A regional education authority is tendering for a wearable wooden mechanical hand, supplied as a kit. Pupils aged 12 and over build it in technology lessons, then wear it on the right hand to see how a small movement becomes a grip. Each of the wearer's four fingers and the thumb works its own wooden digit, which opens again when the wearer relaxes. One hand serves a whole class, so it must adjust to different fingers and go on and off without help.

It is built without glue, tools or batteries, and used in heated classrooms whose humidity changes with the seasons. Unbuilt kits are kept in the schools' existing trays. This is a cheap product: price weighs more than finish.

The maker is a small educational-goods firm that saws, routs, drills, laser-cuts, sands and paints. It buys from moulders, turners, wire benders, metal stampers, rubber suppliers and carton printers.

| Need | Target or limit |
|---|---|
| Volume | 3,000 kits a year |
| Built size, on its back, digits open | at most 550 × 220 × 120 mm |
| Mass | at most 300 g |
| Storage tray, inside | 400 × 300 × 75 mm |
| Wearer's hand | up to 80 mm broad, 28 mm thick |
| Wearer's fingertips | up to 16 mm across |
| Forearm above the wrist | up to 58 mm wide, 50 mm thick |
| Adjustment for finger length | at least 10 mm |
| Reach beyond the wearer's fingertips | at least 250 mm |
| Pull by each of the wearer's digits, all at once | 10 N |
| Object held | 100 g |
| Load on one wooden fingertip | 1 N |
| Safety | EN 71-1 |

**Design reasoning**

**From a fingertip's pull to a wooden finger**

The wearer gives me 10 N and a comfortable stroke of about 33 mm at each fingertip. The wooden fingertips must work at least 250 mm further out, so the movement has to travel along a frame and then curl a finger.

The simplest way is one link from a finger ring straight to the knuckle. I want the finger to swing 68°. A stroke of 33 mm over that angle needs a crank of 33 / (2 sin 34°) = 30 mm, a large lump on every knuckle. So I put a rocker between them. The ring pulls its head at 56 mm and the drive link leaves it at 22.5 mm. The link then moves 33 × 22.5 / 56 = 13 mm, and a 12 mm crank is enough. The link's force rises to 10 × 56 / 22.5 = 25 N with the rocker upright. With the fingers open the rockers lean forward, and the links carry about 29 N, the index's 38 N.

A rigid finger would turn its tip only 68° and would not close round a small object. Two parallel bars would not turn the tip at all. I cross the bars: a crank bar runs to the heel of the tip, and a 55.5 mm guide bar to a key 10 mm further along. The tip then turns about 153° while the bar turns 68°. The fingertip travels about 155 mm, so 10 N × 33 mm / 155 mm gives about 2 N there on average, before friction and the return band.

A rubber band under each drive link opens the finger. It is 25 mm long flat and spans 29 mm with the finger open, so it never goes slack.

The rockers stand 20 mm apart, but the knuckles fan out by 2° and 6.3°. The links therefore run up to 7° askew to the rockers. I give them 6 mm eyes on 4.2 × 3 mm pins and accept the looseness.

**A thumb that pulls sideways**

The wearer's thumb sweeps across the palm, nearly square to the direction in which the wooden thumb must be pulled. A cord round a plain wooden corner would lose about 38% over a right angle at a friction of 0.3. Instead the thumb ring turns an upright shaft on an outrigger. The lever is 47 mm, the crank 20 mm, and a 261 mm rod runs forward to a 14 mm tail on the thumb.

The shaft gets 10 × 47 = 470 N·mm. The crank's effective arm grows from 12 to 19 mm as it turns, so the rod carries 39 N at the start and 25 N at the end. The rod's pin stands 5.2 mm beside it, which bends it sideways. At the first ornamental slits, 6 mm of its height is left: 39 × 4.8 / (6 × 3² / 6) = 21 MPa, plus 2 MPa of direct pull.

The shaft is two 4 mm blades halved into a cross, 17 mm wide between its flanges. The thumb's plies and washers are of 4 mm sheet too; everything else, the thumb's keys included, is 3 mm.

**Wood that clips together**

Solid strips would split at thin rings and spring tongues, so I choose birch plywood, left bare. There are 71 shapes and 193 pieces. At 3,000 kits a year I don't want 71 punching dies. A 3 mm router bit leaves 1.5 mm corner radii, which ruins a slot of 3.1 × 3.2 mm. Laser cutting gives square slots and hairline reliefs without tooling.

Classroom humidity and ordinary sheet tolerance both change the thickness, so tabs and keys don't grip on it. Their slots grip two cut edges by 0.1 mm and clear the thickness by 0.2 mm. Only the notches of the cross rib and the clamp frames pinch the thickness of a rib, between spring tongues. Sheet from 2.7 to 3.2 mm fits, though under 2.9 mm those notches don't grip, and only catches and tabs hold. Many joints get their spring from 0.7 mm tongues beside the slot, or from a tab split into three prongs; the rest are plain press fits.

Except for the thumb shaft, which turns on round discs, pivots are flat keys in round holes. A 4.2 × 3 mm key measures 5.16 mm over its corners and turns in 5.4 mm. Wax is the only lubricant. There are no motors, cables or hoses. The only bought parts are seven rubber bands: four for the fingers, one for the thumb and two for the clamp.

**Holding it to the hand**

A strap would need sewing and adjusting for every pupil. I use three frames round the palm, with four banded jaws that spread as the hand slides in. Behind them an open cuff of five slats on four ribs steadies the forearm.

The frame bends most at the clamp, between the back plate and the wrist plate, where only three ribs run through. The pull links rise 16 to 20° toward the rings at first, and I allow for up to 40° in use. Each 10 N pull then gives about 1.2 N·m at the front clamp seat, or 4.9 N·m for four. The side rails are 12 mm deep there and the centre rib 9.7 mm, a second moment of area of 1,090 mm⁴ together. The stress is 4,900 × 6 / 1,090 = 27 MPa. I allow 30.

The drive links bend sideways too, because their knuckle pins stand 6.5 mm beside them. At the clip slot the index's 38 N makes 38 × 5.8 / (5.5 × 3² / 6) = 27 MPa, plus 2 MPa of direct pull. That is too near 30, so the link must be deeper there.

Three notches in each pull link, 6 mm apart, set the ring for the wearer's finger.

**Building it and mending it**

The pull links and rings are built first, then the rockers round them. Rockers and ribs go together outward from the centre rib. The back plate, cross rib and knuckle plate lock them. Each finger drops in as a unit and is joined to its rocker by a pin pushed in last, so the same pin frees it for repair; an inner finger's pin comes out only after the outer finger's link is off. The clamp presses down until its catches snap under the rails. The thumb follows, then the wrist plate with cuff and shaft. The lower crank plate closes over the rod's trunnion from below. The bands go on last and can be changed with everything in place.

**Against the brief**

- Size: met. It is about 500 mm long and 199 mm wide over the thumb lever at its widest. The open thumb stands 103 mm high, and a curling finger passes 106 mm.
- Mass: met by estimate. About 0.11 m² of sheet × 3 mm × 0.7 g/cm³ is 231 g.
- Tray: met. The longest piece is 352 mm, which lets each rail stay whole. The wood itself takes up 0.33 litres of the tray's 9.
- Hand: met. The clamp passes 90 × 32 mm.
- Fingertips: met, with ring openings 18 mm wide.
- Forearm: met. The cuff's bore is 65 mm, with 59 mm clear above the wrist plate.
- Adjustment: met, 12 mm.
- Reach: met. The least is 277 mm, at the index on its shortest setting.
- Pull of 10 N on all digits: to be tested. The calculated 27 MPa at the clamp is close to the 30 I allow, and a 100 g object held palm down adds up to 1 N × 350 mm × 6 / 1,090 = 2 MPa. The thumb's rod, 65 mm to one side, puts about 1 MPa more into the near rail. That uses up the 30, so the rails need more depth at the clamp. The pressed joints need the same test.
- 100 g object and 1 N on a fingertip: to be tested. An open finger gives only about 29 × 8 / 154 = 1.5 N before friction and the return band.
- EN 71-1: missed, because a hard clench can splinter the wood at the wearer's hand. The rest of the standard is still to be tested. Fingertip corners have a 2.5 mm radius.
- Building by pupils without tools: to be tested.
- Opening when the wearer relaxes: not shown. The bands' pull must be worked out against friction.
- On and off without help: to be tried by pupils.
- Volume: open until the laser time per kit is worked out. Price: not costed.

One weak spot I don't accept, because splintering plywood can cut the wearer's hand. Nothing limits a clench: 30 N a ring would triple the frame's stress to about 80 MPa and break something. The thumb shaft is expected to reach its shear limit at about 25 N on its ring. No kit can go out to a school until each of the five rings holds at 10 N but lets go before any wooden part cracks, at a pull still to be measured. The cracking pulls come first: the thumb's on its own, and the fingers' with all four rings drawn together, since they share the frame. Then each ring needs a catch that lets go between 10 N and the lowest of those pulls, in every batch of sheet, and that a pupil can press back by hand. A plain press fit won't do, because its grip changes with the kerf. The model still lacks this release.

Other weak spots stay open. Hands narrower than about 72 mm sit loose between the jaws, which must close further. The closed fingertips stay about 24 mm off the drive links, so very small things slip out. I have yet to ask the authority for its narrowest hand and smallest object. The press fits depend on the laser's kerf, which must be set on a test strip for each batch of sheet.

design.py (build123d, millimetres) builds the pieces and their assembly, and ends with product, the parts list, where each made piece names the folder of its shop programs. Its other words: bodies: what moves as one, the first standing still; joins: how the copies of a body hold; joints: a tree, each at 0 in the pose drawn; stops: copies that meet at the end of a range; loops: pins that close a linkage; springs: their two ends; order: each copy with the way it comes from, and how far; show: about six seconds of the product at work; stands: false if it is held, hung or bolted down; yearly: how many are made in a year; spec: the ratings, loads, sizes and flows of such a product; tools: tool points with their payload. Part 1 of 2:

FILE: design.py
"""Wearable mechanical hand: a glueless kit of 193 laser-cut plywood parts and seven rubber bands.

x runs from the fingertips to the wrist, y toward the thumb, z out of the palm.
Each ring pulls a rocker, the rocker a drive link, and the link the crank bar of a crossed
four-bar finger. The thumb ring turns an upright shaft, whose crank pulls a long rod.
"""
from functools import cache
from math import acos, asin, atan2, cos, degrees, dist, hypot, radians, sin, sqrt, tan

from build123d import *


# Sheet and fits
T = 3
THUMB_T = 4
GAP = 0.2  # between plies that turn on each other
PRESS = 0.1  # a joint grips on two cut edges, by this much; the kerf is set on a test strip of each batch of sheet
SLACK = 0.2  # room across the sheet's thickness in every mortise and slot: sheet 0.3 under to 0.2 over size fits
RELIEF, TONGUE, OVERHANG = 0.2, 0.7, 0.6  # a hairline cut, the spring tongue that it frees, and how far both run past the joint
LEAD_IN = 0.4
SLIT = 2.2
TAB, SPLIT_TAB, SOLID_TAB, PRONG_CUT = 3.2, 5.4, 6.4, 0.4
KEY, KEY_HOLE = 4.2, 5.4  # a flat key of 4.2 x 3 turns in a round hole, with 0.24 over its corners
STEP, STEP_HOLE = 5, 6.1  # the wider step of a key, on whose shoulder a pressed ply stops
WIDE_KEY, WIDE_HOLE = 7.4, 8.4
LINK_HOLE, SKEW_HOLE = 6, 5.6  # looser eyes for what runs askew or rocks: the drive links, the thumb rod and the rings
EYE, STEP_EYE, HUB = 4.6, 5, 5.4

# Frame
RIB_PITCH = 20
RAIL_Y = 2 * RIB_PITCH
RIB_TOP, RAIL_TOP = 13.5, 22
KNUCKLE_Z, WRIST_Z = 16, 19  # undersides of the two plates
FRAME_FRONT, FORK_X, FORK_END, BACK_END = -266, -122, -256, -17.5
KNUCKLE_TABS = (-251.5, -223, -208.5)
SHORT_RIB_TABS = (-221, -210.5)
RAIL_FOOT_TABS = (-251, -208.5, -130)
SPINE_TABS = (-111, -92, -50, -31)
WRIST_TABS = (22, 80.5)
KEEL_TABS = (20, 50, 80.5)  # the centre rib runs on through the clamp, under the wrist plate
CROSS_X, CROSS_TAB_Y = -236.5, 24.5
HALVING_Z = 9.5
LATTICE_X, TRACE_PITCH = -71, 42

# Rubber bands
KNOT_X, BAND_Z, HOOK_DROP = -219.5, 20.5, 8.3
BAND_REACH = 29  # from knot to hook with the finger open
CORD, STRAND = 1.5, 2  # section of a rubber band
FINGER_BAND, THUMB_BAND, CLAMP_BAND = 25, 90, 25  # flat lengths, all shorter than the least that they span

# Palm clamp
CLAMP_X, CLAMP_PITCH = -5.5, 4
CLAMP_UNDER, CLAMP_FLOOR, CLAMP_TOP, CLAMP_HALF_WIDTH = 9.5, 21, 67, 45.5  # with the pad, they pass a hand of 90 x 32
CLAMP_FOOT_Z, CLAMP_SEAT_Z, CLAMP_TOOTH_Z = 3, 15, 17  # halving joints of the frames with the rails and the centre rib
CATCH_ROOT, CATCH_TIP, CATCH_GAP, BARB = 1.4, 0.9, 0.8, 0.9  # a tapered springy arm of each frame catches under each rail
BARB_Z = CLAMP_FOOT_Z - 0.25  # the barb's face lies clear of the rail's underside, so that it snaps home
JAW_PIVOT, CLAMP_CORNERS = (14, 62.5), ((46.2, 10.6), (46.8, 16.4))
JAW_SWING = 22  # the jaws spread from 72 to 90
PAD_Z, PAD_TAB_Y = 54, 7
HORN_Y, HORN_Z = 14, 3.8  # band horns under the back of the hand

# Cuff
CUFF_X, CUFF_PITCH, CUFF_RIBS = 30.5, 30.5, 4
CUFF_Y, CUFF_Z, CUFF_BORE, CUFF_OUTER, CUFF_END = -21.5, 48.5, 32.5, 42, 79
CUFF_TABS = (-57, -47)
SLAT_WIDTH, SLAT_END, SLAT_ANGLES = 14, 6.8, (70, 45, 20, -5, -30)

# Fingers, from the little finger to the index. Points lie in the finger's plane, forward and up from the crank bar's pivot.
FINGERS = ("little", "ring", "middle", "index")
FAN_X, FAN = 112, (-6.3, -2, 2, 6.3)
KNUCKLE_R, PIVOT_Z, PLATE_R = 389, 23, 379
LANE = T + 0.25
GUIDE_PIVOT, DRIVE_PIN, CRANK_END = (12, -1.5), (9, 8), (58, 8)
CHEEK_TABS = (-18, -28)
FINGER_SWING = 68  # from stop to stop
CURL = (0, 0, 10, 32)
GUIDE, TIP_ARM = 55.5, 10
LONG_TIP, SHORT_TIP = (50, 34, 42), (44, 29, 37)  # length and the two outer keys
CLIP_SPAN, CLIP_LIP, CLIP_SLOT = 15, 2, 6.2  # a clip's rear leg hooks through a slot in its link

# Rockers, pull links and rings
ROCKER_X, ROCKER_Z = (-127, -134.5, -141, -127), 14
ROCKER_Y = tuple(RIB_PITCH * (k - 1.5) for k in range(4))
ROCKER_LEAN = (36, 43, 33, 36)
ROCKER_ARM, ROCKER_PIN, ROCKER_GAP = 56, 22.5, 6.8
LINK_ROOM = 4.6  # between the inner rocker plate and the shoulder of its pin
LINK_SHIFT = (1.1, 1.1, 1.1, 1)  # of each link's eye from the middle of its rocker
PULL_RISE, RING_TILT = (19.5, 18.5, 15.5, 19.5), (16, 22, 4, 10)
NOTCHES, SIDE_GAP, SIDE_DROP = (15, 21, 27), 5.6, 2.4
SIDE_LINK, THUMB_SIDE_LINK = (24, 51), (16, 38)  # second key and eye
RING_R, RING_RIM, RING_REACH, RING_PITCH = 11.6, 2.6, 24.5, 24

# Thumb. Points lie in the thumb's plane, up and forward from its pivot.
THUMB_AT, THUMB_YAW = (-194, 62.5, 22), 14
THUMB_LANE = LANE - T + THUMB_T
THUMB_GUIDE_PIVOT, THUMB_END, THUMB_GUIDE, THUMB_ARM = (10, -1.5), (58, 11), 61.5, 16  # open, it stands 34 degrees short of dead centre
THUMB_TIP = (32, 26)
THUMB_TAIL, THUMB_TAIL_ANGLE = 14, 160  # below the wing
THUMB_OPEN, THUMB_SHUT = -8, 36  # its two stops; shut, its pad lies just over the index's drive link
THUMB_CURL, THUMB_BAR_DEPTH = 2, 10
OUTER_TABS, INNER_TABS = (18, 32), (22,)
ROD_OFFSET, ROD_HOOK_X = 5.2, -86
THUMB_KNOT = (-205.8, 44.6)

# Thumb drive
SHAFT_X, SHAFT_Y = 77, 83
BLADE, BLADE_WAIST, JOURNAL, FLANGE = 12, 17, 16.4, 19
CRANK_SEAT = 11  # the blades' lower ends; the crank stops on their shoulders, which sets the shaft's end float
SHAFT_FLOAT, LEVER_ROOM = 0.7, 0.9  # that float, and the room over the lever: both stay open in the thickest sheet
BLADE_TIPS, TOP_JOURNAL = (7.4, 6), 13
BRACKET_ANGLE, BRACKET_SPLAY, BRACKET_SIDE, BRACKET_BACK, BRACKET_Z = 18, 18, 12.5, 13.5, 69
BRACKET_FEET, BRACKET_HANGER, BRACKET_SILL = (3, 13), 3, 61.8
LEVER_ANGLE, LEVER_ARM, SHORT_LINK_ANGLE, THUMB_RING_ANGLE = 109, 47, 215, 238
LEVER_SLOT, LATCH_TILT = 7, 10  # latched in a notch, the short link stands this far off the lever's line
LATCH_TONGUE = 1.5  # stout, since the thumb's pull would draw the key out of its notch
CRANK_ANGLE, CRANK_ARM = 229, 20
LEVER_Z = BRACKET_Z - LEVER_ROOM - T
CRANK_Z = WRIST_Z + GAP - SHAFT_FLOAT - 2 * T  # midway between the two crank plates
WRIST_TOP = WRIST_Z + T


# Sketch objects: the cuts and tabs that the whole kit shares

def polar(r, angle, centre=(0, 0)):
    return centre[0] + r * cos(radians(angle)), centre[1] + r * sin(radians(angle))


def turned(point, angle):
    return polar(hypot(*point), heading((0, 0), point) + angle)


def heading(a, b):
    return degrees(atan2(b[1] - a[1], b[0] - a[0]))


def apart(a, b):
    return hypot(b[0] - a[0], b[1] - a[1])


def both_sides(points, axis):
    """Half an outline and its mirror image, with coordinate 0 or 1 negated."""
    return [*points, *[tuple(-v if k == axis else v for k, v in enumerate(p)) for p in reversed(points) if p[axis]]]


def polygon(corners):
    """A face through corners (x, y) or (x, y, radius)."""
    path = []
    for k, corner in enumerate(corners):
        p = Vector(*corner[:2])
        a, b = ((Vector(*corners[j % len(corners)][:2]) - p).normalized() for j in (k - 1, k + 1))
        if len(corner) == 2:
            path.append([p])
        else:
            r, half = corner[2], acos(a.dot(b)) / 2
            path.append([p + a * (r / tan(half)), p + (a + b).normalized() * (r / sin(half) - r), p + b * (r / tan(half))])
    edges = []
    for here, there in zip(path, path[1:] + path[:1]):
        edges += [Edge.make_three_point_arc(*here)] if len(here) == 3 else []
        edges += [Edge.make_line(here[-1], there[0])]
    face = Face(Wire(edges))
    return face if face.normal_at().Z > 0 else -face


def hull(a, ra, b, rb):
    """Two circles and the tangents between them."""
    way, flank = heading(a, b), degrees(acos((ra - rb) / apart(a, b)))
    back = Edge.make_three_point_arc(*(polar(ra, way + turn, a) for turn in (flank, 180, -flank)))
    front = Edge.make_three_point_arc(*(polar(rb, way + turn, b) for turn in (-flank, 0, flank)))
    return Face(Wire([back, Edge.make_line(back @ 1, front @ 0), front, Edge.make_line(front @ 1, back @ 0)]))


class Outline(BaseSketchObject):
    def __init__(self, *corners, rotation=0, mode=Mode.ADD):
        super().__init__(polygon(corners), rotation, mode=mode)


class Window(BaseSketchObject):
    def __init__(self, *corners, radius=0.5):
        super().__init__(polygon([(*c, radius) for c in corners]), mode=Mode.SUBTRACT)


class Taper(BaseSketchObject):
    def __init__(self, a, ra, b, rb, mode=Mode.ADD):
        super().__init__(hull(a, ra, b, rb), mode=mode)


class Slit(BaseSketchObject):
    """A round-ended cut along a line of points."""

    def __init__(self, *points, width=SLIT):
        runs = [hull(a, width / 2, b, width / 2) for a, b in zip(points, points[1:])]
        super().__init__(runs[0].fuse(*runs[1:]) if runs[1:] else runs[0], mode=Mode.SUBTRACT)


class Bore(BaseSketchObject):
    def __init__(self, diameter):
        super().__init__(Face(Wire.make_circle(diameter / 2)), mode=Mode.SUBTRACT)


def tongue(wall, end):
    """Corners from a gripping edge at x = wall round the far side of its tongue, whose root lies at y = end."""
    return [(wall, RELIEF / 2), (wall + TONGUE, RELIEF / 2), (wall + TONGUE, end), (wall + TONGUE + RELIEF, end)]


class Mortise(BaseSketchObject):
    """Grips a tab or key of that width by its two cut edges, and clears its thickness."""

    def __init__(self, width=TAB, rotation=0, sheet=T):
        super().__init__(Face.make_rect(width - PRESS, sheet + SLACK), rotation, mode=Mode.SUBTRACT)


class SprungMortise(BaseSketchObject):
    """A mortise whose two gripping edges are spring tongues."""

    def __init__(self, width=TAB, rotation=0, sheet=T):
        wall, half = (width - PRESS) / 2, (sheet + SLACK) / 2
        end = both_sides([(wall, half), *tongue(wall, half + OVERHANG)], 1)
        super().__init__(polygon([*end, *((-x, -y) for x, y in end)]), rotation, mode=Mode.SUBTRACT)


class Notch(BaseSketchObject):
    """Opens from its floor toward +y, and grips what is that wide between two spring tongues. A tongue of 0 is a solid wall."""

    def __init__(self, width, depth, rotation=0, tongues=(TONGUE, TONGUE)):
        wall, root = (width - PRESS) / 2, -OVERHANG - SLACK / 2

        def side(thick):
            relief = [(wall + thick, depth), (wall + thick, root), (wall + thick + RELIEF, root), (wall + thick + RELIEF, depth + T)]
            return [(wall, 0), (wall, depth - LEAD_IN), (wall + LEAD_IN, depth), *(relief if thick else [(wall + LEAD_IN, depth + T)])]

        super().__init__(polygon([*side(tongues[0]), *((-x, y) for x, y in reversed(side(tongues[1])))]), rotation, mode=Mode.SUBTRACT)


class Halving(BaseSketchObject):
    """Opens from its floor toward +y, and clears a sheet's thickness."""

    def __init__(self, depth, rotation=0, sheet=T):
        super().__init__(polygon(both_sides([((sheet + SLACK) / 2, 0), ((sheet + SLACK) / 2, depth)], 0)), rotation, mode=Mode.SUBTRACT)


def mortise(width, rotation=0):
    """A split tab brings its own spring; the mortise of a plain one is sprung."""
    return (Mortise if width == SPLIT_TAB else SprungMortise)(width, rotation)


class Tab(BaseSketchObject):
    """Stands one sheet thickness out along +y. One of width SPLIT_TAB has three springy prongs."""

    def __init__(self, width=TAB, rotation=0, length=T):
        half = [(width / 2, 0), (width / 2, length - LEAD_IN), (width / 2 - LEAD_IN, length)]
        if width == SPLIT_TAB:
            inner, outer = width / 6 - PRONG_CUT / 2, width / 6 + PRONG_CUT / 2
            half += [(outer, length), (outer, 0.2), (inner, 0.2), (inner, length)]
        super().__init__(polygon(both_sides(half, 0)), rotation)


# Linkage geometry

def four_bar(crank_end, guide_pivot, guide, arm, curl):
    """For a digit bent by curl: the tip's heel, the tip's angle and the guide bar's angle."""
    heel = turned(crank_end, curl)
    span = apart(guide_pivot, heel)
    tip = heading(guide_pivot, heel) + 180 - degrees(acos((span**2 + arm**2 - guide**2) / (2 * span * arm)))
    return heel, tip, heading(guide_pivot, polar(arm, tip, heel))


def at(point, angle=0):
    return Pos(*point) * Rot(0, 0, angle)


def ply(offset, thickness=T):
    return Pos(0, 0, offset - thickness / 2)


def spot(place, *point):
    return tuple((place * Pos(*point)).position)


def way(place, *direction):
    return tuple(Vector(spot(place, *direction)) - place.position)


def side_view(x, y, z, yaw=0):
    """An upright plane: x toward the wrist, y up."""
    return Pos(x, y, z) * Rot(0, 0, yaw) * Rot(90, 0, 0)


def end_view(x):
    """An upright plane across the hand: x toward the thumb, y up."""
    return side_view(x, 0, 0, 90)


def link_plane(pin, eye, offset):
    """The upright plane of a link that runs through eye and stands offset beside pin, and the link's length."""
    plan, rise = apart(pin, eye), eye[2] - pin[2]
    run = sqrt(plan**2 - offset**2)
    yaw = heading(pin, eye) - degrees(asin(offset / plan))
    return side_view(*pin, yaw) * Pos(0, 0, -offset) * Rot(0, 0, degrees(atan2(rise, run))), hypot(run, rise)


def open_link(f):
    """The plane of a drive link with its finger on the open stop."""
    pin, eye, foot = spot(KNUCKLES[f], *DRIVE_PIN, -LANE), LINK_EYES[f], (ROCKER_X[f], ROCKER_Z)
    reach, span = sqrt(dist(DRIVE_PINS[f], eye)**2 - (pin[1] - eye[1])**2), apart(foot, pin[::2])
    x, z = polar(ROCKER_PIN, heading(foot, pin[::2]) - degrees(acos((span**2 + ROCKER_PIN**2 - reach**2) / (2 * span * ROCKER_PIN))), foot)
    return link_plane(pin, (x, eye[1], z), 2 * LANE)[0]


ACROSS = Pos(0, T / 2) * Rot(90, 0, 0)  # stands a flat key square through a stack of plies
FLIP = Rot(180, 0, 0)
EACH = range(len(FINGERS))
OUTWARD = (1, 1, -1, -1)  # which face of each rocker looks away from the middle
TIPS = (SHORT_TIP, LONG_TIP, LONG_TIP, SHORT_TIP)

KNUCKLES = [side_view(*polar(KNUCKLE_R, 180 - fan, (FAN_X, 0)), PIVOT_Z, 180 - fan) for fan in FAN]
BENT = [four_bar(CRANK_END, GUIDE_PIVOT, GUIDE, TIP_ARM, CURL[f]) for f in EACH]
CRANK_BARS = [KNUCKLES[f] * Rot(0, 0, CURL[f]) for f in EACH]
GUIDE_BARS = [KNUCKLES[f] * at(GUIDE_PIVOT, BENT[f][2]) for f in EACH]
FINGERTIPS = [KNUCKLES[f] * at(*BENT[f][:2]) for f in EACH]
ROCKER_FEET = [side_view(ROCKER_X[f], ROCKER_Y[f], ROCKER_Z) for f in EACH]
ROCKERS = [ROCKER_FEET[f] * Rot(0, 0, 90 + ROCKER_LEAN[f]) for f in EACH]
PULLS = [side_view(*spot(ROCKERS[f], ROCKER_ARM, 0)) * Rot(0, 0, PULL_RISE[f]) for f in EACH]
SIDE_LINKS = [pull * Pos(NOTCHES[-1], -SIDE_DROP) for pull in PULLS]
RINGS = [side_view(*spot(SIDE_LINKS[f], SIDE_LINK[1], 0)) * Rot(0, 0, RING_TILT[f]) for f in EACH]
DRIVE_PINS = [spot(bar, *DRIVE_PIN, -LANE) for bar in CRANK_BARS]
LINK_EYES = [spot(ROCKERS[f], ROCKER_PIN, 0, -OUTWARD[f] * LINK_SHIFT[f]) for f in EACH]
LINKS, LINK_LENGTHS = zip(*(link_plane(DRIVE_PINS[f], LINK_EYES[f], 2 * LANE) for f in EACH))
KNOTS = [(KNOT_X, y, BAND_Z) for y in ROCKER_Y]
KNOTS_BY_LINK = [spot(open_link(f).inverse(), *KNOTS[f]) for f in EACH]
LINK_HOOKS = [(x + sqrt(BAND_REACH**2 - (y + HOOK_DROP)**2 - z**2), -HOOK_DROP) for x, y, z in KNOTS_BY_LINK]
HOOK_SPOTS = [spot(LINKS[f], *LINK_HOOKS[f]) for f in EACH]

THUMB = side_view(*THUMB_AT, THUMB_YAW) * Rot(0, 0, 90)
THUMB_BENT = four_bar(THUMB_END, THUMB_GUIDE_PIVOT, THUMB_GUIDE, THUMB_ARM, THUMB_CURL)
THUMB_BAR = THUMB * Rot(0, 0, THUMB_CURL)
THUMB_GUIDE_BAR = THUMB * at(THUMB_GUIDE_PIVOT, THUMB_BENT[2])
THUMBTIP = THUMB * at(*THUMB_BENT[:2])
THUMB_STOP = turned((12, THUMB_BAR_DEPTH + T / 2), THUMB_SHUT)
THUMB_KEYS = [at(THUMB_GUIDE_PIVOT), at(THUMB_STOP, THUMB_SHUT)]
SHAFT = Pos(SHAFT_X, SHAFT_Y) * Rot(0, 0, LEVER_ANGLE)
CRANK = Pos(SHAFT_X, SHAFT_Y, CRANK_Z) * Rot(0, 0, CRANK_ANGLE)
ROD_PIN = spot(THUMB_BAR, *polar(THUMB_TAIL, THUMB_TAIL_ANGLE), THUMB_LANE)
ROD_EYE = spot(CRANK, CRANK_ARM, 0)
ROD, ROD_LENGTH = link_plane(ROD_PIN, ROD_EYE, ROD_OFFSET)
ROD_SKEW = THUMB_YAW - heading((0, 0), way(ROD, 1, 0, 0))
ROD_HOOK = (ROD_HOOK_X - ROD_PIN[0], 4.8)
THUMB_BAND_ENDS = (*THUMB_KNOT, KNUCKLE_Z - CORD), spot(ROD, *ROD_HOOK)
SHORT_LINK = at(spot(SHAFT, LEVER_ARM, 0, LEVER_Z + T / 2), SHORT_LINK_ANGLE)
THUMB_RING = at(spot(SHORT_LINK, THUMB_SIDE_LINK[1], 0), THUMB_RING_ANGLE)
BRACKET = at((SHAFT_X, SHAFT_Y), BRACKET_ANGLE)
BRACKET_SIDES = [Rot(0, 0, s * BRACKET_SPLAY) * Pos(0, s * BRACKET_SIDE) for s in (-1, 1)]
CUFF_XS = [CUFF_X + k * CUFF_PITCH for k in range(CUFF_RIBS)]
SLATS = [Pos(CUFF_X, CUFF_Y, CUFF_Z) * Rot(90 - angle, 0, 0) * Pos(0, 0, CUFF_BORE + T / 2) for angle in SLAT_ANGLES]
CLAMP_KEYS = [(s * y, z) for y, z in (JAW_PIVOT, *CLAMP_CORNERS) for s in (-1, 1)]
FINGER_KEYS = [place for f in EACH for place in (KNUCKLES[f], KNUCKLES[f] * at(GUIDE_PIVOT), *(FINGERTIPS[f] * Pos(x, 0) for x in (0, TIP_ARM, *TIPS[f][1:])))]
THUMB_TIP_KEYS = [THUMBTIP * Pos(x, 0) for x in (0, THUMB_ARM, THUMB_TIP[1])]
THUMB_WASHERS = [*(THUMB_BAR * Pos(0, 0, z) for z in (THUMB_LANE - THUMB_T, THUMB_LANE - 2 * THUMB_T, -3 * THUMB_LANE)), THUMB * THUMB_KEYS[0]]
LINK_KEYS = [*(place * at((SIDE_LINK[0], 0), 90) for place in SIDE_LINKS), SHORT_LINK, SHORT_LINK * at((THUMB_SIDE_LINK[0], 0), 90)]
JAWS = [(CLAMP_X + layer * CLAMP_PITCH, s) for layer in (-1, 1) for s in (-1, 1)]


# Frame

def trace(x, near, far):
    """One step of the dashed border: a jog from one row to the other, with the dashes that follow it."""
    Slit((x - 3.2, near), (x - 1.6, near), (x + 1.6, far), (x + 3.2, far))
    Slit((x + 7.2, far), (x + 13.8, far))
    for start in (5.4, 12.5):
        Slit((x + start, near), (x + start + 3.1, near))


@cache
def make_back_plate():
    with BuildPart() as piece:
        with BuildSketch():
            Outline(*both_sides([(-119, 0), (-132, 27), (FORK_END + 6, 27), (FORK_END, 36), (FORK_END, 43.5, 1), (FORK_X, 43.5, 1.5),
                                 (FORK_X + 2, 33, 1), (BACK_END, 33)], 1))
            for side in (-1, 1):
                for end in (-1, 1):
                    for start in (10, 33):
                        Window(*((LATTICE_X + end * (start + x), side * y) for x, y in ((0, 17.5), (14, 17.5), (6.5, 4.5), (-7.5, 4.5))))
                Window((LATTICE_X - 3, side * 21), (LATTICE_X + 3, side * 21), (LATTICE_X, side * 15.5), radius=0.3)
                for first, steps, rows in ((-102, 4, (24, 28.5)), (-224, 4, (30.8, 35.2))):
                    for k in range(steps):
                        trace(first + k * TRACE_PITCH / 2, side * rows[k % 2], side * rows[1 - k % 2])
                Slit((-116, side * 24), (-109.5, side * 24))
                for x in (-117.5, -110.5):
                    Slit((x, side * 28.5), (x + 3, side * 28.5))
                Slit((-249, side * 35.2), (-246, side * 30.8), (-232, side * 30.8))
                Slit((-241, side * 35.2), (-231, side * 35.2))
                Slit((-142, side * 30.8), (-134, side * 30.8))
                for x, width in zip(RAIL_FOOT_TABS, (TAB, SPLIT_TAB, TAB)):
                    with Locations((x, side * RAIL_Y)):
                        mortise(width)
            with Locations(*((x, 0) for x in SPINE_TABS)):
                SprungMortise()
        extrude(amount=T)
    return piece.part


RIB_NOSE = [(-196, RIB_TOP), (-199, KNUCKLE_Z), (FRAME_FRONT, KNUCKLE_Z), (FRAME_FRONT, 13, 1), (FORK_END + 1, T)]


def nose_joints():
    """Tabs for the knuckle plate, and the halving slot for the cross rib."""
    with Locations(*((x, KNUCKLE_Z) for x in KNUCKLE_TABS)):
        Tab(SPLIT_TAB)
    with Locations((CROSS_X, HALVING_Z)):
        Halving(10)


def clamp_seats():
    with Locations(*((CLAMP_X + 2 * k * CLAMP_PITCH, CLAMP_SEAT_Z) for k in (-1, 0, 1))):
        Halving(10)


@cache
def make_side_rail():
    # It deepens under the clamp, to make up for the frames' seats
    front, rear = (CLAMP_X + side * 2 * CLAMP_PITCH for side in (-1, 1))
    with BuildPart() as piece:
        with BuildSketch():
            Outline(*RIB_NOSE, (FORK_X, T), (FORK_X + 3, 12.5, 3), (-26, 12.5, 6), (-18, CLAMP_FOOT_Z, 3), (10, CLAMP_FOOT_Z, 6), (20, 0, 6), (82, 0, 3), (86, 8, 2),
                    (86, WRIST_Z), (rear, WRIST_Z), (rear, CLAMP_TOOTH_Z), (front, CLAMP_TOOTH_Z), (front, RAIL_TOP), (-129, RAIL_TOP, 2),
                    (-135, RIB_TOP, 1))
            clamp_seats()
            nose_joints()
            for x, width in zip(RAIL_FOOT_TABS, (TAB, SPLIT_TAB, TAB)):
                with Locations((x, T)):
                    Tab(width, 180)
            with Locations(*((x, WRIST_Z) for x in WRIST_TABS)):
                Tab(SPLIT_TAB)
            with Locations((ROCKER_X[0], ROCKER_Z)):
                SprungMortise(KEY)
            Slit((-228, 9), (-206, 9))
        extrude(amount=T)
    return piece.part


@cache
def make_centre_rib():
    over_bands = HORN_Z + CORD
    with BuildPart() as piece:
        with BuildSketch():
            Outline(*RIB_NOSE, (BACK_END, T), (BACK_END + 4, over_bands, 6), (30, over_bands, 30), (86, 12, 2), (86, WRIST_Z),
                    (-148, WRIST_Z, 2), (-153, RIB_TOP, 2))
            clamp_seats()
            nose_joints()
            with Locations(*((x, WRIST_Z) for x in KEEL_TABS)):
                Tab(SOLID_TAB)
            with Locations(*((x, T) for x in SPINE_TABS)):
                Tab(TAB, 180)
            with Locations(*((x, ROCKER_Z) for x in ROCKER_X[1:3])):
                Mortise(KEY)
            for x in (-254, -226, -206, -186, -166):
                Slit((x, 8.2), (x + 10, 8.2))
        extrude(amount=T)
    return piece.part


@cache
def make_short_rib():
    with BuildPart() as piece:
        with BuildSketch():
            Outline(*RIB_NOSE[:2], (-226, KNUCKLE_Z), (-226, 12, 1), (-219, T, 1), (-115, T), (-115, 10, 1), (-121.5, 20, 1), (-147, 20, 2),
                    (-153, RIB_TOP, 2))
            for x, width in zip(SHORT_RIB_TABS, (TAB, SPLIT_TAB)):
                with Locations((x, KNUCKLE_Z)):
                    Tab(width)
            with Locations(*((x, ROCKER_Z) for x in ROCKER_X[:3])):
                Mortise(KEY)
            for x in (-212, -192, -172):
                Slit((x, 8.2), (x + 10, 8.2))
        extrude(amount=T)
    return piece.part


@cache
def make_cross_rib():
    with BuildPart() as piece:
        with BuildSketch():
            Outline(*both_sides([(RAIL_Y + 5.5, KNUCKLE_Z), (RAIL_Y + 5.5, 6, 1), (RAIL_Y + 4, T)], 0))
            with Locations(*((y, HALVING_Z) for y in (-RAIL_Y, 0, RAIL_Y))):
                Notch(T, HALVING_Z - T, 180)
            with Locations((-CROSS_TAB_Y, KNUCKLE_Z), (CROSS_TAB_Y, KNUCKLE_Z)):
                Tab()
            for side in (-1, 1):
                Slit((side * 9, 9), (side * 31, 9), width=4)
        extrude(amount=T)
    return piece.part


@cache
def make_knuckle_plate():
    notched = [(-200.5, y + dy) if abs(dy) > 5 else (-207, y + dy, 1) for y in ROCKER_Y for dy in (-7.5, -2.5, 2.5, 7.5)]
    with BuildPart() as piece:
        with BuildSketch():
            Outline((-270, -45), (-256, -54, 1), (-208, -46, 2), (-200.5, -42, 1), *notched, (-200.5, 42, 1), (-204, 43), (-204, 52), (-208, 74.5, 2),
                    (-270, 52.5))
            with Locations((FAN_X, 0)):
                Circle(PLATE_R, mode=Mode.INTERSECT)
            with Locations(*((x, y) for x in KNUCKLE_TABS for y in (-RAIL_Y, 0, RAIL_Y))):
                Mortise(SPLIT_TAB)
            for side in (-1, 1):
                for x, width in zip(SHORT_RIB_TABS, (TAB, SPLIT_TAB)):
                    with Locations((x, side * RIB_PITCH)):
                        mortise(width)
                with Locations((CROSS_X, side * CROSS_TAB_Y)):
                    SprungMortise(rotation=90)
                Window((-260, side * 24), (-243.5, side * 23.5), (-241, side * 27.5), (-260, side * 30))
                for knuckle, fan in zip(KNUCKLES, FAN):
                    for u, width in zip(CHEEK_TABS, (SPLIT_TAB, TAB)):
                        with Locations(spot(knuckle, u, 0, side * 2 * LANE)[:2]):
                            mortise(width, -fan)
            for side, tabs in ((-1, OUTER_TABS), (1, INNER_TABS)):
                with Locations(*(spot(THUMB, 0, v, side * 2 * THUMB_LANE)[:2] for v in tabs)):
                    Mortise(SOLID_TAB, THUMB_YAW, THUMB_T)
            with Locations(*((KNOT_X, y) for y in ROCKER_Y)):
                Window((-8, -3.8), (-2.6, -3.5), (-2.6, 3.5), (-8, 3.8))
                Slit((4.8, -1.3), (4.8, 1.3), width=4.4)
            with Locations((THUMB_KNOT[0] - 3.3, THUMB_KNOT[1])):  # for the thumb's band
                Bore(3)
            Window((-261, -2), (-256.5, -2), (-256.5, 2), (-261, 2))
            Slit((-244.5, 0), (-236.5, 0), width=2.6)
            Window((-234, 49.5), (-222, 49.5), (-212, 55), (-213, 60), (-234, 54.5))
            Window((-258, 52), (-240, 51), (-240, 57.5))
        extrude(amount=T)
    return piece.part


@cache
def make_wrist_plate():
    edge = CUFF_Y - CUFF_OUTER
    with BuildPart() as piece:
        with BuildSketch():
            # The rear edge lies under the forearm
            Outline((14, -47, 2), (28, edge, 1), (128, edge, 2), (128, -15, 4), (88, 58, 1), (97, 67, 3), (97, 89, 3), (79, 106.5, 3), (14, 45, 2))
            Window((50, 67.3), (60, 65.8), (66.5, 82))
            Window((27, 45.5), (49, 45.5), (57.5, 62), (45.5, 63.5))
            Window((58.3, 45.5), (86, 45.5), (79, 58.8), (66, 60.5))
            Window((68.5, 64.2), (80, 62.5), (83.5, 66.5), (70, 66.8))
            for side in (-1, 1):  # the rows run on under the forearm
                for start, width in ((31, 18), (58, 18), (85, 7)):
                    Window((start, side * 35.5), (start + width, side * 35.5), (start + width + 16.5, side * 4.5), (start + 16.5, side * 4.5))
                Window((20, side * 30), (34, side * 4.5), (20, side * 4.5))
            with Locations(*((x, side * RAIL_Y) for x in WRIST_TABS for side in (-1, 1))):
                Mortise(SPLIT_TAB)
            with Locations(*((x, 0) for x in KEEL_TABS)):
                Mortise(SOLID_TAB)
            for y, width in zip(CUFF_TABS, (TAB, SPLIT_TAB)):
                with Locations(*((x, y) for x in CUFF_XS)):
                    mortise(width, 90)
            with Locations(BRACKET):
                Bore(JOURNAL + 2 * GAP)
                with Locations((BRACKET_BACK, 0)):
                    Mortise(SPLIT_TAB, 90)
                with Locations(*(side * Pos(foot, 0) for side in BRACKET_SIDES for foot in BRACKET_FEET)):
                    Mortise()
        extrude(amount=T)
    return piece.part


# Keys

def key(length, width=KEY, tab=TAB, sheet=T, step=0):
    """A flat key whose shoulders, length apart, space the two plates that its tabs are pressed into.
    step: the length of its wider part, which is the crank bar's lane; the middle ply stops on its shoulder."""
    with BuildPart() as piece:
        with BuildSketch():
            Rectangle(width, length)
            if step:
                with Locations((0, (step - length) / 2)):
                    Rectangle(STEP, step)
            for side, turn in ((1, 0), (-1, 180)):
                with Locations((0, side * length / 2)):
                    Tab(tab, turn, sheet)
        extrude(amount=T)
    return piece.part


def pin_foot(offset, skew):
    """Where the leaning pin of a clip meets its link."""
    return (T / 2 - offset) * tan(radians(skew))


def clip(offset, eye, skew=0):
    """Two legs in a link. The front one is the pin of an eye, eye thick, that lies offset beside the link, and leans by skew to stand square in it.
    The pull presses that leg home, and would lift the rear one, which is therefore hooked behind the link."""
    face, foot, rear, lean = T / 2, pin_foot(offset, skew), CLIP_SPAN + TAB / 2, tan(radians(skew))
    half, spine = KEY / 2 / cos(radians(skew)), offset + (eye / 2 + 0.5) / cos(radians(skew))
    leg, back = 8.5, spine + 4
    inner = foot + half + (spine - face) * lean
    with BuildPart() as piece:
        with BuildSketch():
            Outline((foot - half, face), (foot + half, face), (inner, spine - inner * lean), (leg, spine - leg * lean, 0.5), (leg, face), (rear, face),
                    (rear, back, 2), (foot - half + (back - face) * lean, back, 2))
            with Locations((foot, face)):
                Tab(TAB, 180)
            Outline((rear - TAB, face), (rear - TAB, -face - 1.5), (rear - TAB + 1, -face - 2.5), (rear + CLIP_LIP, -face - 2.5, 0.5),
                    (rear + CLIP_LIP, -face, 0.3), (rear, -face), (rear, face))
        extrude(amount=T)
    return piece.part


CLIP_HEEL = CLIP_SPAN + TAB / 2 + 2 * GAP  # the rear edge of a link's slot, about which the link swings onto its clip


def clip_seats(offset, skew=0):
    with Locations((pin_foot(offset, skew), 0)):
        Mortise()
    with Locations((CLIP_HEEL - CLIP_SLOT / 2, 0)):
        Rectangle(CLIP_SLOT, T + SLACK, mode=Mode.SUBTRACT)


@cache
def make_finger_key():
    return key(4 * LANE - T, step=2 * LANE - T)


@cache
def make_thumb_key():
    return key(4 * THUMB_LANE - THUMB_T, sheet=THUMB_T, step=2 * THUMB_LANE - THUMB_T)


@cache
def make_latch_key():
    """Its waist presses into a notch of the pull link, and its shoulders centre the link."""
    with BuildPart() as piece:
        with BuildSketch():
            Rectangle(KEY, SIDE_GAP)
            with Locations((-KEY, 0), (KEY, 0)):
                Rectangle(2 * KEY - TAB, T + SLACK, mode=Mode.SUBTRACT)
            for side, turn in ((1, 0), (-1, 180)):
                with Locations((0, side * SIDE_GAP / 2)):
                    Tab(TAB, turn)
        extrude(amount=T)
    return piece.part


@cache
def make_link_key():
    return key(SIDE_GAP)


@cache
def make_clamp_key():
    return key(4 * CLAMP_PITCH - T)


@cache
def make_rocker_key():
    return key(ROCKER_GAP, WIDE_KEY, KEY)


@cache
def make_rocker_pin():
    # Goes in last, through the outer plate, the drive link's eye and the inner plate
    end, shoulder = ROCKER_GAP / 2 + T, LINK_ROOM - ROCKER_GAP / 2
    with BuildPart() as piece:
        with BuildSketch():
            Outline(*both_sides([(KEY / 2 - LEAD_IN, -end), (KEY / 2, LEAD_IN - end), (KEY / 2, shoulder), (WIDE_KEY / 2 - GAP, shoulder),
                                 (WIDE_KEY / 2, shoulder + 2 * LEAD_IN), (WIDE_KEY / 2, end)], 0))
        extrude(amount=T)
    return piece.part


@cache
def make_thumb_axle():
    """Its wide step turns in the outer cheek. Two washers and the crank bar are pressed up to one shoulder, the end washer up to the other."""
    inner, outer = THUMB_LANE - 2.5 * THUMB_T, THUMB_T / 2 - 3 * THUMB_LANE
    with BuildPart() as piece:
        with BuildSketch():
            Outline(*both_sides([(STEP / 2, outer), (STEP / 2, inner)], 0))
            with Locations((0, inner)):
                Tab(KEY, 0, 2 * THUMB_LANE + THUMB_T / 2 - inner)
            with Locations((0, outer)):
                Tab(KEY, 180, THUMB_T)
        extrude(amount=T)
    return piece.part


@cache
def make_knuckle_spacer():
    # Keeps the crank bar and the guide bar in their lanes
    x, y = GUIDE_PIVOT
    with BuildPart() as piece:
        with BuildSketch():
            Outline((-KEY, -3.2, 2), (x + KEY, y - 3.2, 2), (x + KEY, y + 3.2, 2), (-KEY, 3.2, 2))
            with Locations((0, 0), GUIDE_PIVOT):
                Mortise(KEY)
        extrude(amount=T)
    return piece.part


@cache
def make_link_washer():
    # Runs free on the pin, between the drive link and the crank bar
    with BuildPart() as piece:
        with BuildSketch():
            Circle(EYE)
            Bore(KEY_HOLE)
        extrude(amount=T)
    return piece.part


@cache
def make_thumb_washer():
    with BuildPart() as piece:
        with BuildSketch():
            Circle(EYE)
            Mortise(KEY)
        extrude(amount=THUMB_T)
    return piece.part


@cache
def make_link_clip():
    return clip(2 * LANE, T)


@cache
def make_thumb_clip():
    return clip(ROD_OFFSET, THUMB_T, ROD_SKEW)


# Palm clamp

def clamp_frame(width, pad_tabs):
    wall, root = RAIL_Y - (T + SLACK) / 2, CLAMP_SEAT_Z + 2
    room = ((wall + RELIEF, 0), (wall + RELIEF, root), (wall - CATCH_ROOT - CATCH_GAP, root), (wall - CATCH_ROOT - CATCH_GAP, 0))
    catch = ((wall - CATCH_ROOT, root), (wall - CATCH_TIP, CLAMP_FOOT_Z), (wall - CATCH_TIP, 0.3), (wall, 0.3), (wall + BARB, CLAMP_FOOT_Z - 0.8),
             (wall + BARB, BARB_Z), (wall, BARB_Z), (wall, root))
    with BuildPart() as piece:
        with BuildSketch():
            Outline(*both_sides([(24, CLAMP_TOP, 20), (48, 59.5, 1), (CLAMP_HALF_WIDTH + 7.5, 37, 1), (50.5, 8.5, 1), (48, 6, 1), (RAIL_Y, 6),
                                 (RAIL_Y, CLAMP_UNDER)], 0))
            Outline(*both_sides([(22, PAD_Z + T), (42, 52, 3), (CLAMP_HALF_WIDTH, 42, 3), (CLAMP_HALF_WIDTH, 32, 3), (42.5, CLAMP_FLOOR, 3)], 0), mode=Mode.SUBTRACT)
            with Locations(*CLAMP_KEYS[:2]):
                SprungMortise(width)
            with Locations(*CLAMP_KEYS[2:]):
                Mortise(width)
            with Locations((0, CLAMP_SEAT_Z)):
                Notch(T, CLAMP_SEAT_Z - CLAMP_UNDER, 180)
            for side in (-1, 1):
                with Locations((side * RAIL_Y, CLAMP_SEAT_Z)):
                    Halving(10, 180)
                Outline(*((side * y, z) for y, z in room), mode=Mode.SUBTRACT)
                Outline(*((side * y, z) for y, z in catch))
                for a, b in (((24, 61.6), (30, 60)), ((35, 58.6), (42, 56.5)), ((46.7, 51), (48.7, 41.5)), ((49.1, 36), (47.6, 24)), ((25, 16), (31, 16))):
                    Slit((side * a[0], a[1]), (side * b[0], b[1]))
            if pad_tabs:
                with Locations((-PAD_TAB_Y, PAD_Z + T), (PAD_TAB_Y, PAD_Z + T)):
                    Tab(SPLIT_TAB, 180)
        extrude(amount=T)
    return piece.part


@cache
def make_clamp_frame():
    return clamp_frame(TAB, True)


@cache
def make_clamp_middle_frame():
    return clamp_frame(KEY, False)


@cache
def make_clamp_jaw():
    """The hand spreads the jaws as it goes in; a band on the lower horns shuts them, and their sloping shoulders wedge a thin hand down on the frames.
    Shut, a jaw's toe rests on the centre rib; open, its heel meets the rail."""
    heel = [polar(apart(JAW_PIVOT, p), heading(JAW_PIVOT, p) - JAW_SWING, JAW_PIVOT) for p in ((RAIL_Y - T / 2, 11), (RAIL_Y - T / 2, CLAMP_TOOTH_Z + 0.5))]
    with BuildPart() as piece:
        with BuildSketch():
            Outline((4, 61.3, 1), (12.5, 57.5, 5), (19.5, 57.5, 3), (29, 48.5, 10), (36.8, 40.5, 10), (35.2, 31.5, 10), (30.5, 20.2, 9), (20, 17.3, 10),
                    (T / 2, 17, 1), (T / 2, 10, 1), (HORN_Y - 5, 7), (HORN_Y - 5, 0.5, 1), (HORN_Y + 1.2, 0.5, 0.5), (HORN_Y + 1.5, 2.5), (HORN_Y, 2.5),
                    (HORN_Y, 5.5), *heel, (28, 13.4, 30), (36.5, 17, 10), (44, 32, 10), (44, 43, 10), (33, 59, 10), (20, CLAMP_TOP, 8),
                    (10, CLAMP_TOP), (13, CLAMP_TOP + 2.5, 0.5), (12, CLAMP_TOP + 5, 1), (4, CLAMP_TOP + 5, 1.5))
            with Locations(JAW_PIVOT):
                Bore(KEY_HOLE)
            Slit((39.6, 33), (40.1, 39))
        extrude(amount=T)
    return piece.part


@cache
def make_palm_pad():
    with BuildPart() as piece:
        with BuildSketch():
            RectangleRounded(24, 35, 2.5)
            with GridLocations(4 * CLAMP_PITCH, 2 * PAD_TAB_Y, 2, 2):
                Mortise(SPLIT_TAB, 90)
        extrude(amount=T)
    return piece.part


# Cuff

@cache
def make_cuff_rib():
    centre, middle = (CUFF_Y, CUFF_Z), (CUFF_BORE + T + CUFF_OUTER) / 2 - 0.3
    with BuildPart() as piece:
        with BuildSketch():
            with Locations(centre):
                Circle(CUFF_OUTER)
            Outline((CUFF_Y - CUFF_OUTER, WRIST_TOP), (CUFF_Y, WRIST_TOP), centre, (CUFF_Y - CUFF_OUTER, CUFF_Z))
            with Locations(centre):
                Circle(CUFF_BORE, mode=Mode.SUBTRACT)
            Outline((-70, WRIST_TOP), (-42.5, WRIST_TOP), (-42.5, 26), polar(CUFF_BORE - 1, 180 - CUFF_END, centre),
                    polar(CUFF_OUTER - 3, 180 - CUFF_END, centre), polar(CUFF_OUTER + 3, 188 - CUFF_END, centre), (-70, 95), mode=Mode.INTERSECT)
            with Locations(*(at(centre, 180 - angle) * Pos(CUFF_BORE + T, 0) for angle in SLAT_ANGLES)):
                Notch(T, T, 90)
            for upper, lower in zip(SLAT_ANGLES, SLAT_ANGLES[1:4]):
                SlotArc(Edge.make_three_point_arc(*(polar(middle, 180 - a, centre) for a in (upper - 6, (upper + lower) / 2, lower + 6))), SLIT, mode=Mode.SUBTRACT)
            Window((-61, 42), (-61, 32), (-57, 34.5))
            Window((-61, 29), (-61, 25), (-51.5, 25), (-56, 31))
            for y, width in zip(CUFF_TABS, (TAB, SPLIT_TAB)):
                with Locations((y, WRIST_TOP)):
                    Tab(width, 180)
        extrude(amount=T)
    return piece.part


def slat(edges):
    """Three panels on necks that press into the cuff ribs. edges: the sides that are recessed toward a neighbour."""
    half, neck, span = SLAT_WIDTH / 2, T / 2 + GAP, (CUFF_RIBS - 1) * CUFF_PITCH
    with BuildPart() as piece:
        with BuildSketch():
            Outline(*both_sides([(-SLAT_END, half - 2), (2 - SLAT_END, half), (span + SLAT_END - 2, half), (span + SLAT_END, half - 2)], 1))
            with Locations(*((k * CUFF_PITCH, side * (half + T / 2)) for k in range(CUFF_RIBS) for side in (-1, 1))):
                Rectangle(2 * neck, SLAT_WIDTH, mode=Mode.SUBTRACT)
            for side in edges:
                start, end = (15, 27) if side < 0 else (4, 16)
                for a, b in ((start, end), (CUFF_PITCH + 3.5, 2 * CUFF_PITCH - 3.5), (span - end, span - start)):
                    Outline((a, side * half), (a + 1.5, side * (half - 1.5)), (b - 1.5, side * (half - 1.5)), (b, side * half), mode=Mode.SUBTRACT)
            for x0, sense in ((0, 1), (span, -1)):
                Slit(*((x0 - sense * (SLAT_END + neck) / 2, y) for y in (-3.2, 3.2)))
                for y, jog in ((2.2, 14), (-2.2, 17)):
                    Slit(*((x0 + sense * x, y + dy) for x, dy in ((5.5, -0.7), (jog, -0.7), (jog + 1.4, 0.7), (25, 0.7))))
            for y in (-2.2, 2.2):
                for a, b in ((5, 6.5), (10.3, 20.2), (24, 25.5)):
                    Slit((CUFF_PITCH + a, y), (CUFF_PITCH + b, y))
        extrude(amount=T)
    return piece.part


@cache
def make_cuff_slat():
    return slat((-1, 1))


@cache
def make_cuff_edge_slat():
    return slat((-1,))


# Fingers

@cache
def make_knuckle_cheek():
    foot, nose = KNUCKLE_Z + T - PIVOT_Z, PLATE_R - KNUCKLE_R + 0.5
    with BuildPart() as piece:
        with BuildSketch():
            Outline((-45, foot), (nose, foot), (nose, -9, 1), (13, -9, 2), (16.5, -4, 2), (16.5, 1, 2), (13.5, 4, 2), (-2, 4.5, 3), (-8, 2, 3),
                    (-40.5, 2, 1), (-45, -1.5, 1))
            for u, width in zip(CHEEK_TABS, (SPLIT_TAB, TAB)):
                with Locations((u, foot)):
                    Tab(width, 180)
            with Locations((0, 0), GUIDE_PIVOT):
                SprungMortise()
            Slit((-2, -6.2), (10.5, -6.2))
        extrude(amount=T)
    return piece.part


@cache
def make_crank_bar():
    """Rests on the guide bar's key when open; its spur meets that key from below when closed."""
    top, under, root = GUIDE_PIVOT[1] + T / 2, GUIDE_PIVOT[1] - T / 2, GUIDE_PIVOT[0] - STEP / 2 - 0.5
    with BuildPart() as piece:
        with BuildSketch():
            Outline((root, top), (15, top), (CRANK_END[0], CRANK_END[1] - EYE), (CRANK_END[0], CRANK_END[1] + 3.8), (DRIVE_PIN[0], DRIVE_PIN[1] + EYE),
                    polar(EYE, 145, DRIVE_PIN), (1, 5), (-HUB, 0), (-6.5, -9, 5), (*turned((12.5, under - 4.5), -FINGER_SWING), 1.5), turned((12.5, under), -FINGER_SWING),
                    turned((root - 0.5, under), -FINGER_SWING), (*polar(root + 1.6, -44), 8))  # the spur hangs below the knuckle
            for centre, eye, hole in (((0, 0), HUB, STEP_HOLE), (DRIVE_PIN, EYE, SKEW_HOLE), (CRANK_END, STEP_EYE, STEP_HOLE)):
                with Locations(centre):
                    Circle(eye)
                    Bore(hole)
            Slit((16, 7.5), (25, 7.5), width=2.6)
            Slit((33, 7.2), (50, 7.5), width=3)
        extrude(amount=T)
    return piece.part


def guide_bar(length, thickness, bow):
    """bow: how far its waist bends aside to pass the tip's heel key."""
    waist = ((8, 2.8, 0, 10), (length - 16, 2.8, bow, 30), (length - 6, 2.2, bow / 2, 4))
    upper, lower = ([(x, shift + side * half, r) for x, half, shift, r in waist] for side in (1, -1))
    with BuildPart() as piece:
        with BuildSketch():
            Outline((0, 4.2), *upper, (length, 4.2), (length, -4.2), *reversed(lower), (0, -4.2))
            with Locations((0, 0), (length, 0)):
                Circle(EYE - 0.1)
                Bore(KEY_HOLE)
        extrude(amount=thickness)
    return piece.part


@cache
def make_guide_bar():
    return guide_bar(GUIDE, T, bow=0.3)

def tip_ply(tip, arm, part, thickness=T):
    """One of the five plies of a tip. Its heel key is at the origin; the pad faces +y.
    part: the outer "cheek", the "core", or the filler that leaves room for the "crank" or "guide" bar."""
    length, *outer_keys = tip
    finger = arm == TIP_ARM
    room = {"crank": (arm + 3, arm + 4) if finger else (STEP_EYE + 0.4, 10), "guide": (arm + 5, arm + 7)}.get(part)
    keys = [x for x in (0, arm, *outer_keys) if not room or x > room[0]]
    with BuildPart() as piece:
        with BuildSketch():
            Outline((0, -EYE), (0.55 * length, -5.6, 60), (length, -3.3, 2.5), (length, EYE + 0.4, 2.5), (0.45 * length, EYE - 0.2, 60), (0, EYE))
            Circle(EYE)
            if room:
                Outline((-6, -8), (room[0], -8), (room[0], -1), (room[1], 8), (-6, 8), mode=Mode.SUBTRACT)
            with Locations(*((x, 0) for x in keys)):
                if part == "cheek":
                    SprungMortise()
                else:
                    Mortise(STEP if part == "crank" else KEY)
            if part == "cheek" and finger:
                Window((arm + 4.5, -2.6), (outer_keys[0] - 4.5, -2.8), (outer_keys[0] - 4.5, 2), (arm + 4.5, 2))
                Slit((arm / 2, -1.5), (arm / 2, 1.2))
            elif part == "cheek":
                Window((4.3, -2.4), (arm - 4.3, -2.6), (arm - 4.3, 2), (4.3, 2))
        extrude(amount=thickness)
    return piece.part


@cache
def make_long_fingertip_cheek():
    return tip_ply(LONG_TIP, TIP_ARM, "cheek")


@cache
def make_long_fingertip_core():
    return tip_ply(LONG_TIP, TIP_ARM, "core")


@cache
def make_long_fingertip_filler():
    return tip_ply(LONG_TIP, TIP_ARM, "crank")


@cache
def make_long_fingertip_stub():
    return tip_ply(LONG_TIP, TIP_ARM, "guide")


@cache
def make_short_fingertip_cheek():
    return tip_ply(SHORT_TIP, TIP_ARM, "cheek")


@cache
def make_short_fingertip_core():
    return tip_ply(SHORT_TIP, TIP_ARM, "core")


@cache
def make_short_fingertip_filler():
    return tip_ply(SHORT_TIP, TIP_ARM, "crank")


@cache
def make_short_fingertip_stub():
    return tip_ply(SHORT_TIP, TIP_ARM, "guide")


def drive_link(f):
    """From the clip at the knuckle to the eye in the rocker, with a hook below for the band."""
    length, (hook, throat) = LINK_LENGTHS[f], LINK_HOOKS[f]
    with BuildPart() as piece:
        with BuildSketch():
            Outline((-4.2, -4.2, 2), (18, -4.2, 2), (22, -7, 2), (hook - 4.5, -7), (hook - 3, throat - 3.6, 1), (hook + 2.5, throat - 3.6, 1),
                    (hook + 2.5, throat - 1.4, 0.5), (hook, throat - 1.4), (hook, -7), (length - 12, -7, 5), (length, -5.5), (length, 4.5),
                    (length - 27, 4.5, 1), (length - 32, 0, 1), (23, 0), (19.5, 4.5, 1), (-4.2, 4.5, 3))
            with Locations((length, 0)):
                Circle(5.6)
                Bore(LINK_HOLE)
            clip_seats(2 * LANE)
            Window((length - 29, -3.6), (length - 10, -3.6), (length - 10, 1.2), (length - 25, 1.2))
            Slit((hook + 3, -3.5), (length - 35, -3.5))
        extrude(amount=T)
    return piece.part


@cache
def make_little_drive_link():
    return drive_link(0)


@cache
def make_ring_drive_link():
    return drive_link(1)


@cache
def make_middle_drive_link():
    return drive_link(2)


@cache
def make_index_drive_link():
    return drive_link(3)


# Rockers, pull links and rings

def rocker_plate(pin):
    with BuildPart() as piece:
        with BuildSketch():
            Outline(*both_sides([(0, 6), (12, 5.5), (ROCKER_ARM + 2, 5.5, 2), (ROCKER_ARM + 6.5, 2.2, 1.5)], 1))
            Circle(6.4)
            Bore(WIDE_HOLE)
            with Locations((ROCKER_PIN, 0)):
                Mortise(pin)
            with Locations((ROCKER_ARM, 0)):
                SprungMortise(KEY)
            Window((27, 3.6), (34, -0.2), (47, -0.2), (48, 3.6))
            Window((8, -3.6), (19, -3.6), (12.5, 0.8), (8, 0.8))
        extrude(amount=T)
    return piece.part


@cache
def make_outer_rocker_plate():
    return rocker_plate(WIDE_KEY)


@cache
def make_inner_rocker_plate():
    return rocker_plate(KEY)


@cache
def make_rocker_axle():
    """Spans two ribs; its wide middle keeps the rocker in its lane."""
    with BuildPart() as piece:
        with BuildSketch():
            Rectangle(WIDE_KEY, RIB_PITCH - T)
            RectangleRounded(11, ROCKER_GAP - 2 * GAP, 0.5)
            for side, turn in ((1, 0), (-1, 180)):
                with Locations((0, side * (RIB_PITCH - T) / 2)):
                    Tab(KEY, turn)
            Rectangle(T, T, mode=Mode.SUBTRACT)
        extrude(amount=T)
    return piece.part


@cache
def make_pull_link():
    """The side links swing down about their second key, slide along the slit, and press into the notch that suits the wearer's finger."""
    first, last = (x + SIDE_LINK[0] for x in (NOTCHES[0], NOTCHES[-1]))
    floor = T / 2 - SIDE_DROP
    with BuildPart() as piece:
        with BuildSketch():
            Outline((0, -5), (first - 8, -5), (first - 5, -7.5, 2), (last + 6.5, -7.5, 4), (last + 6.5, 6.2, 5), (0, 6.2))
            Circle(7.2)
            Bore(WIDE_HOLE)
            with Locations(*((x, floor) for x in NOTCHES)):
                Notch(TAB, floor + 5, 180)
            Slit((first - 0.5, -SIDE_DROP), (last + 0.5, -SIDE_DROP), width=KEY_HOLE)
        extrude(amount=T)
    return piece.part


def side_link(second, eye, slits):
    with BuildPart() as piece:
        with BuildSketch():
            Outline(*both_sides([(-4.5, 4.7, 2), (4, 4.7, 1), (5.5, 3.5), (second - 5, 3.5), (second - 3.5, 4.9, 1.5), (second + 3.5, 4.9, 1.5),
                                 (second + 5, 3.5), (eye, 3.5)], 1))
            with Locations((eye, 0)):
                Circle(5.2)
                Bore(SKEW_HOLE)
            SprungMortise()
            with Locations((second, 0)):
                SprungMortise(rotation=90)
            for a, b in slits:
                Slit((a, 0), (b, 0))
        extrude(amount=T)
    return piece.part


@cache
def make_side_link():
    return side_link(*SIDE_LINK, ((6.5, 10), (14.5, 18), (30, 34.5), (39.5, 44)))


def ring_stem():
    """Trunnions that turn in the side links, and the neck between those."""
    with Locations((2.5, 0)):
        RectangleRounded(12, SIDE_GAP - 2 * GAP, 0.5)
    Outline(*both_sides([(KEY / 2 - LEAD_IN, -SIDE_GAP / 2 - T), (KEY / 2, LEAD_IN - SIDE_GAP / 2 - T), (KEY / 2, SIDE_GAP / 2 + T - LEAD_IN),
                         (KEY / 2 - LEAD_IN, SIDE_GAP / 2 + T)], 0))


def finger_ring(f):
    centre = (RING_REACH, (RING_PITCH - RIB_PITCH) * (f - 1.5))
    with BuildPart() as piece:
        with BuildSketch():
            Taper((12.2, centre[1] / 6), 6.5, centre, RING_R)
            ring_stem()
            Taper((12.6, centre[1] / 5), 3.7, centre, RING_R - RING_RIM, mode=Mode.SUBTRACT)
        extrude(amount=T)
    return piece.part


@cache
def make_inner_ring():
    return finger_ring(2)


@cache
def make_outer_ring():
    return finger_ring(3)


# Thumb

def thumb_cheek(tail, tabs, bore):
    foot = KNUCKLE_Z + T - THUMB_AT[2]
    with BuildPart() as piece:
        with BuildSketch():
            Outline((foot, 0), (0, -5.5), (8, -6.5, 4), (17, -7, 4), (27, -2, 3), (27, 3, 3), (8, 17, 4), (4, 21.5, 3), (4, tail - 3, 1),
                    (0, tail, 1), (foot, tail))
            Circle(6)
            Bore(bore)
            with Locations(THUMB_KEYS[0]):
                SprungMortise()
            with Locations(THUMB_KEYS[1]):
                Mortise()
            with Locations(*((foot, v) for v in tabs)):
                Tab(SOLID_TAB, 90)
            Window((6.8, 3.8), (15, 3.8), (22.5, 2), (23, 3), (7.5, 13.5), radius=0.4)
        extrude(amount=THUMB_T)
    return piece.part


@cache
def make_outer_thumb_cheek():
    return thumb_cheek(44, OUTER_TABS, STEP_HOLE)


@cache
def make_inner_thumb_cheek():
    return thumb_cheek(27, INNER_TABS, KEY_HOLE)


@cache
def make_thumb_crank_bar():
    tail = polar(THUMB_TAIL, THUMB_TAIL_ANGLE)
    with BuildPart() as piece:
        with BuildSketch():
            Outline((0, 0), polar(15, -THUMB_OPEN), (THUMB_END[0], THUMB_END[1] - EYE), (THUMB_END[0], THUMB_END[1] + EYE), (18, THUMB_BAR_DEPTH),
                    (6, THUMB_BAR_DEPTH, 3), (-6, 6))
            Taper((0, 0), HUB, tail, 4.5)
            with Locations(THUMB_END):
                Circle(STEP_EYE)
                Bore(STEP_HOLE)
            with Locations((26, 6.5)):
                Circle(5.6)
                Bore(KEY_HOLE)
            Mortise(KEY)
            with Locations(tail):
                Circle(6)
                Bore(SKEW_HOLE)
            Slit((35, 7.8), (50, 9.9), width=3.4)
        extrude(amount=THUMB_T)
    return piece.part


@cache
def make_thumb_guide_bar():
    return guide_bar(THUMB_GUIDE, THUMB_T, bow=1.5)


@cache
def make_thumb_tip_cheek():
    return tip_ply(THUMB_TIP, THUMB_ARM, "cheek", THUMB_T)


@cache
def make_thumb_tip_core():
    return tip_ply(THUMB_TIP, THUMB_ARM, "core", THUMB_T)


@cache
def make_thumb_tip_filler():
    return tip_ply(THUMB_TIP, THUMB_ARM, "crank", THUMB_T)


@cache
def make_thumb_tip_stub():
    return tip_ply(THUMB_TIP, THUMB_ARM, "guide", THUMB_T)


@cache
def make_thumb_rod():
    """Its rear end has two trunnions, which turn in the crank plates."""
    end, (hook, throat), neck, tip = ROD_LENGTH, ROD_HOOK, T - 2 * GAP, 2 * T - GAP
    tail = both_sides([(end - 12, 5.2), (end - 8, neck), (end - KEY / 2, neck), (end - KEY / 2, tip - LEAD_IN), (end - KEY / 2 + LEAD_IN, tip),
                       (end + KEY / 2 - LEAD_IN, tip), (end + KEY / 2, tip - LEAD_IN), (end + KEY / 2, neck), (end + 4.5, neck, 1)], 1)
    with BuildPart() as piece:
        with BuildSketch():
            Outline((-5.3, 4.2, 2), (9, 4.2), (18, 5.2), (hook - 20, 5.2), (hook - 16, throat - 1.2), (hook - 4, throat - 1.2),
                    (hook - 4, throat + 3.5, 2), (hook + 3, throat + 3.5, 1), (hook + 3, throat + 1.2, 0.5), (hook, throat + 1.2),
                    (hook, throat - 1.2), (hook + 7, throat - 1.2), (hook + 13, 5.2), *tail, (-5.3, -5.2, 2))
            clip_seats(ROD_OFFSET, ROD_SKEW)
            for k, x in enumerate(range(22, round(end) - 30, TRACE_PITCH // 2)):
                row = 2 if k % 2 else -2
                if hook - 38 < x < hook + 13:
                    Slit((x, -1), (x + 15, -1))
                else:
                    Slit((x, row), (x + 11, row), (x + 15, -row), (x + 17, -row))
                    Slit((x + 1, -row), (x + 8, -row))
        extrude(amount=T)
    return piece.part


# Thumb drive

def cross_hole(width=BLADE, rotation=0):
    for turn in (0, 90):
        Mortise(width, rotation + turn, THUMB_T)


def blade(tip, slot_turn):
    """Half of the cross-shaped shaft; its shoulders carry the crank, the flanges and the top disc. Its halving slot opens upward, turned by slot_turn."""
    bottom, crank, top, low, high = CRANK_Z - 2 * T, CRANK_Z + 2 * T, BRACKET_Z + T, WRIST_TOP + GAP + T, LEVER_Z - T
    with BuildPart() as piece:
        with BuildSketch():
            Outline(*both_sides([(CRANK_SEAT / 2 - LEAD_IN, bottom), (CRANK_SEAT / 2, bottom + LEAD_IN), (CRANK_SEAT / 2, crank), (BLADE / 2, crank), (BLADE / 2, low),
                                 (BLADE_WAIST / 2, low), (BLADE_WAIST / 2, high), (BLADE / 2, high), (BLADE / 2, LEVER_Z + T - LEAD_IN), (tip / 2, BRACKET_Z),
                                 (tip / 2, top - LEAD_IN), (tip / 2 - LEAD_IN, top)], 0))
            with Locations((0, (bottom + top) / 2)):
                Halving(top, slot_turn, THUMB_T)
        extrude(amount=THUMB_T)
    return piece.part


@cache
def make_shaft_blade():
    return blade(BLADE_TIPS[0], 0)


@cache
def make_shaft_cross_blade():
    return blade(BLADE_TIPS[1], 180)


def disc(diameter, width=BLADE):
    with BuildPart() as piece:
        with BuildSketch():
            Circle(diameter / 2)
            cross_hole(width)
        extrude(amount=T)
    return piece.part


@cache
def make_shaft_disc():
    return disc(JOURNAL)
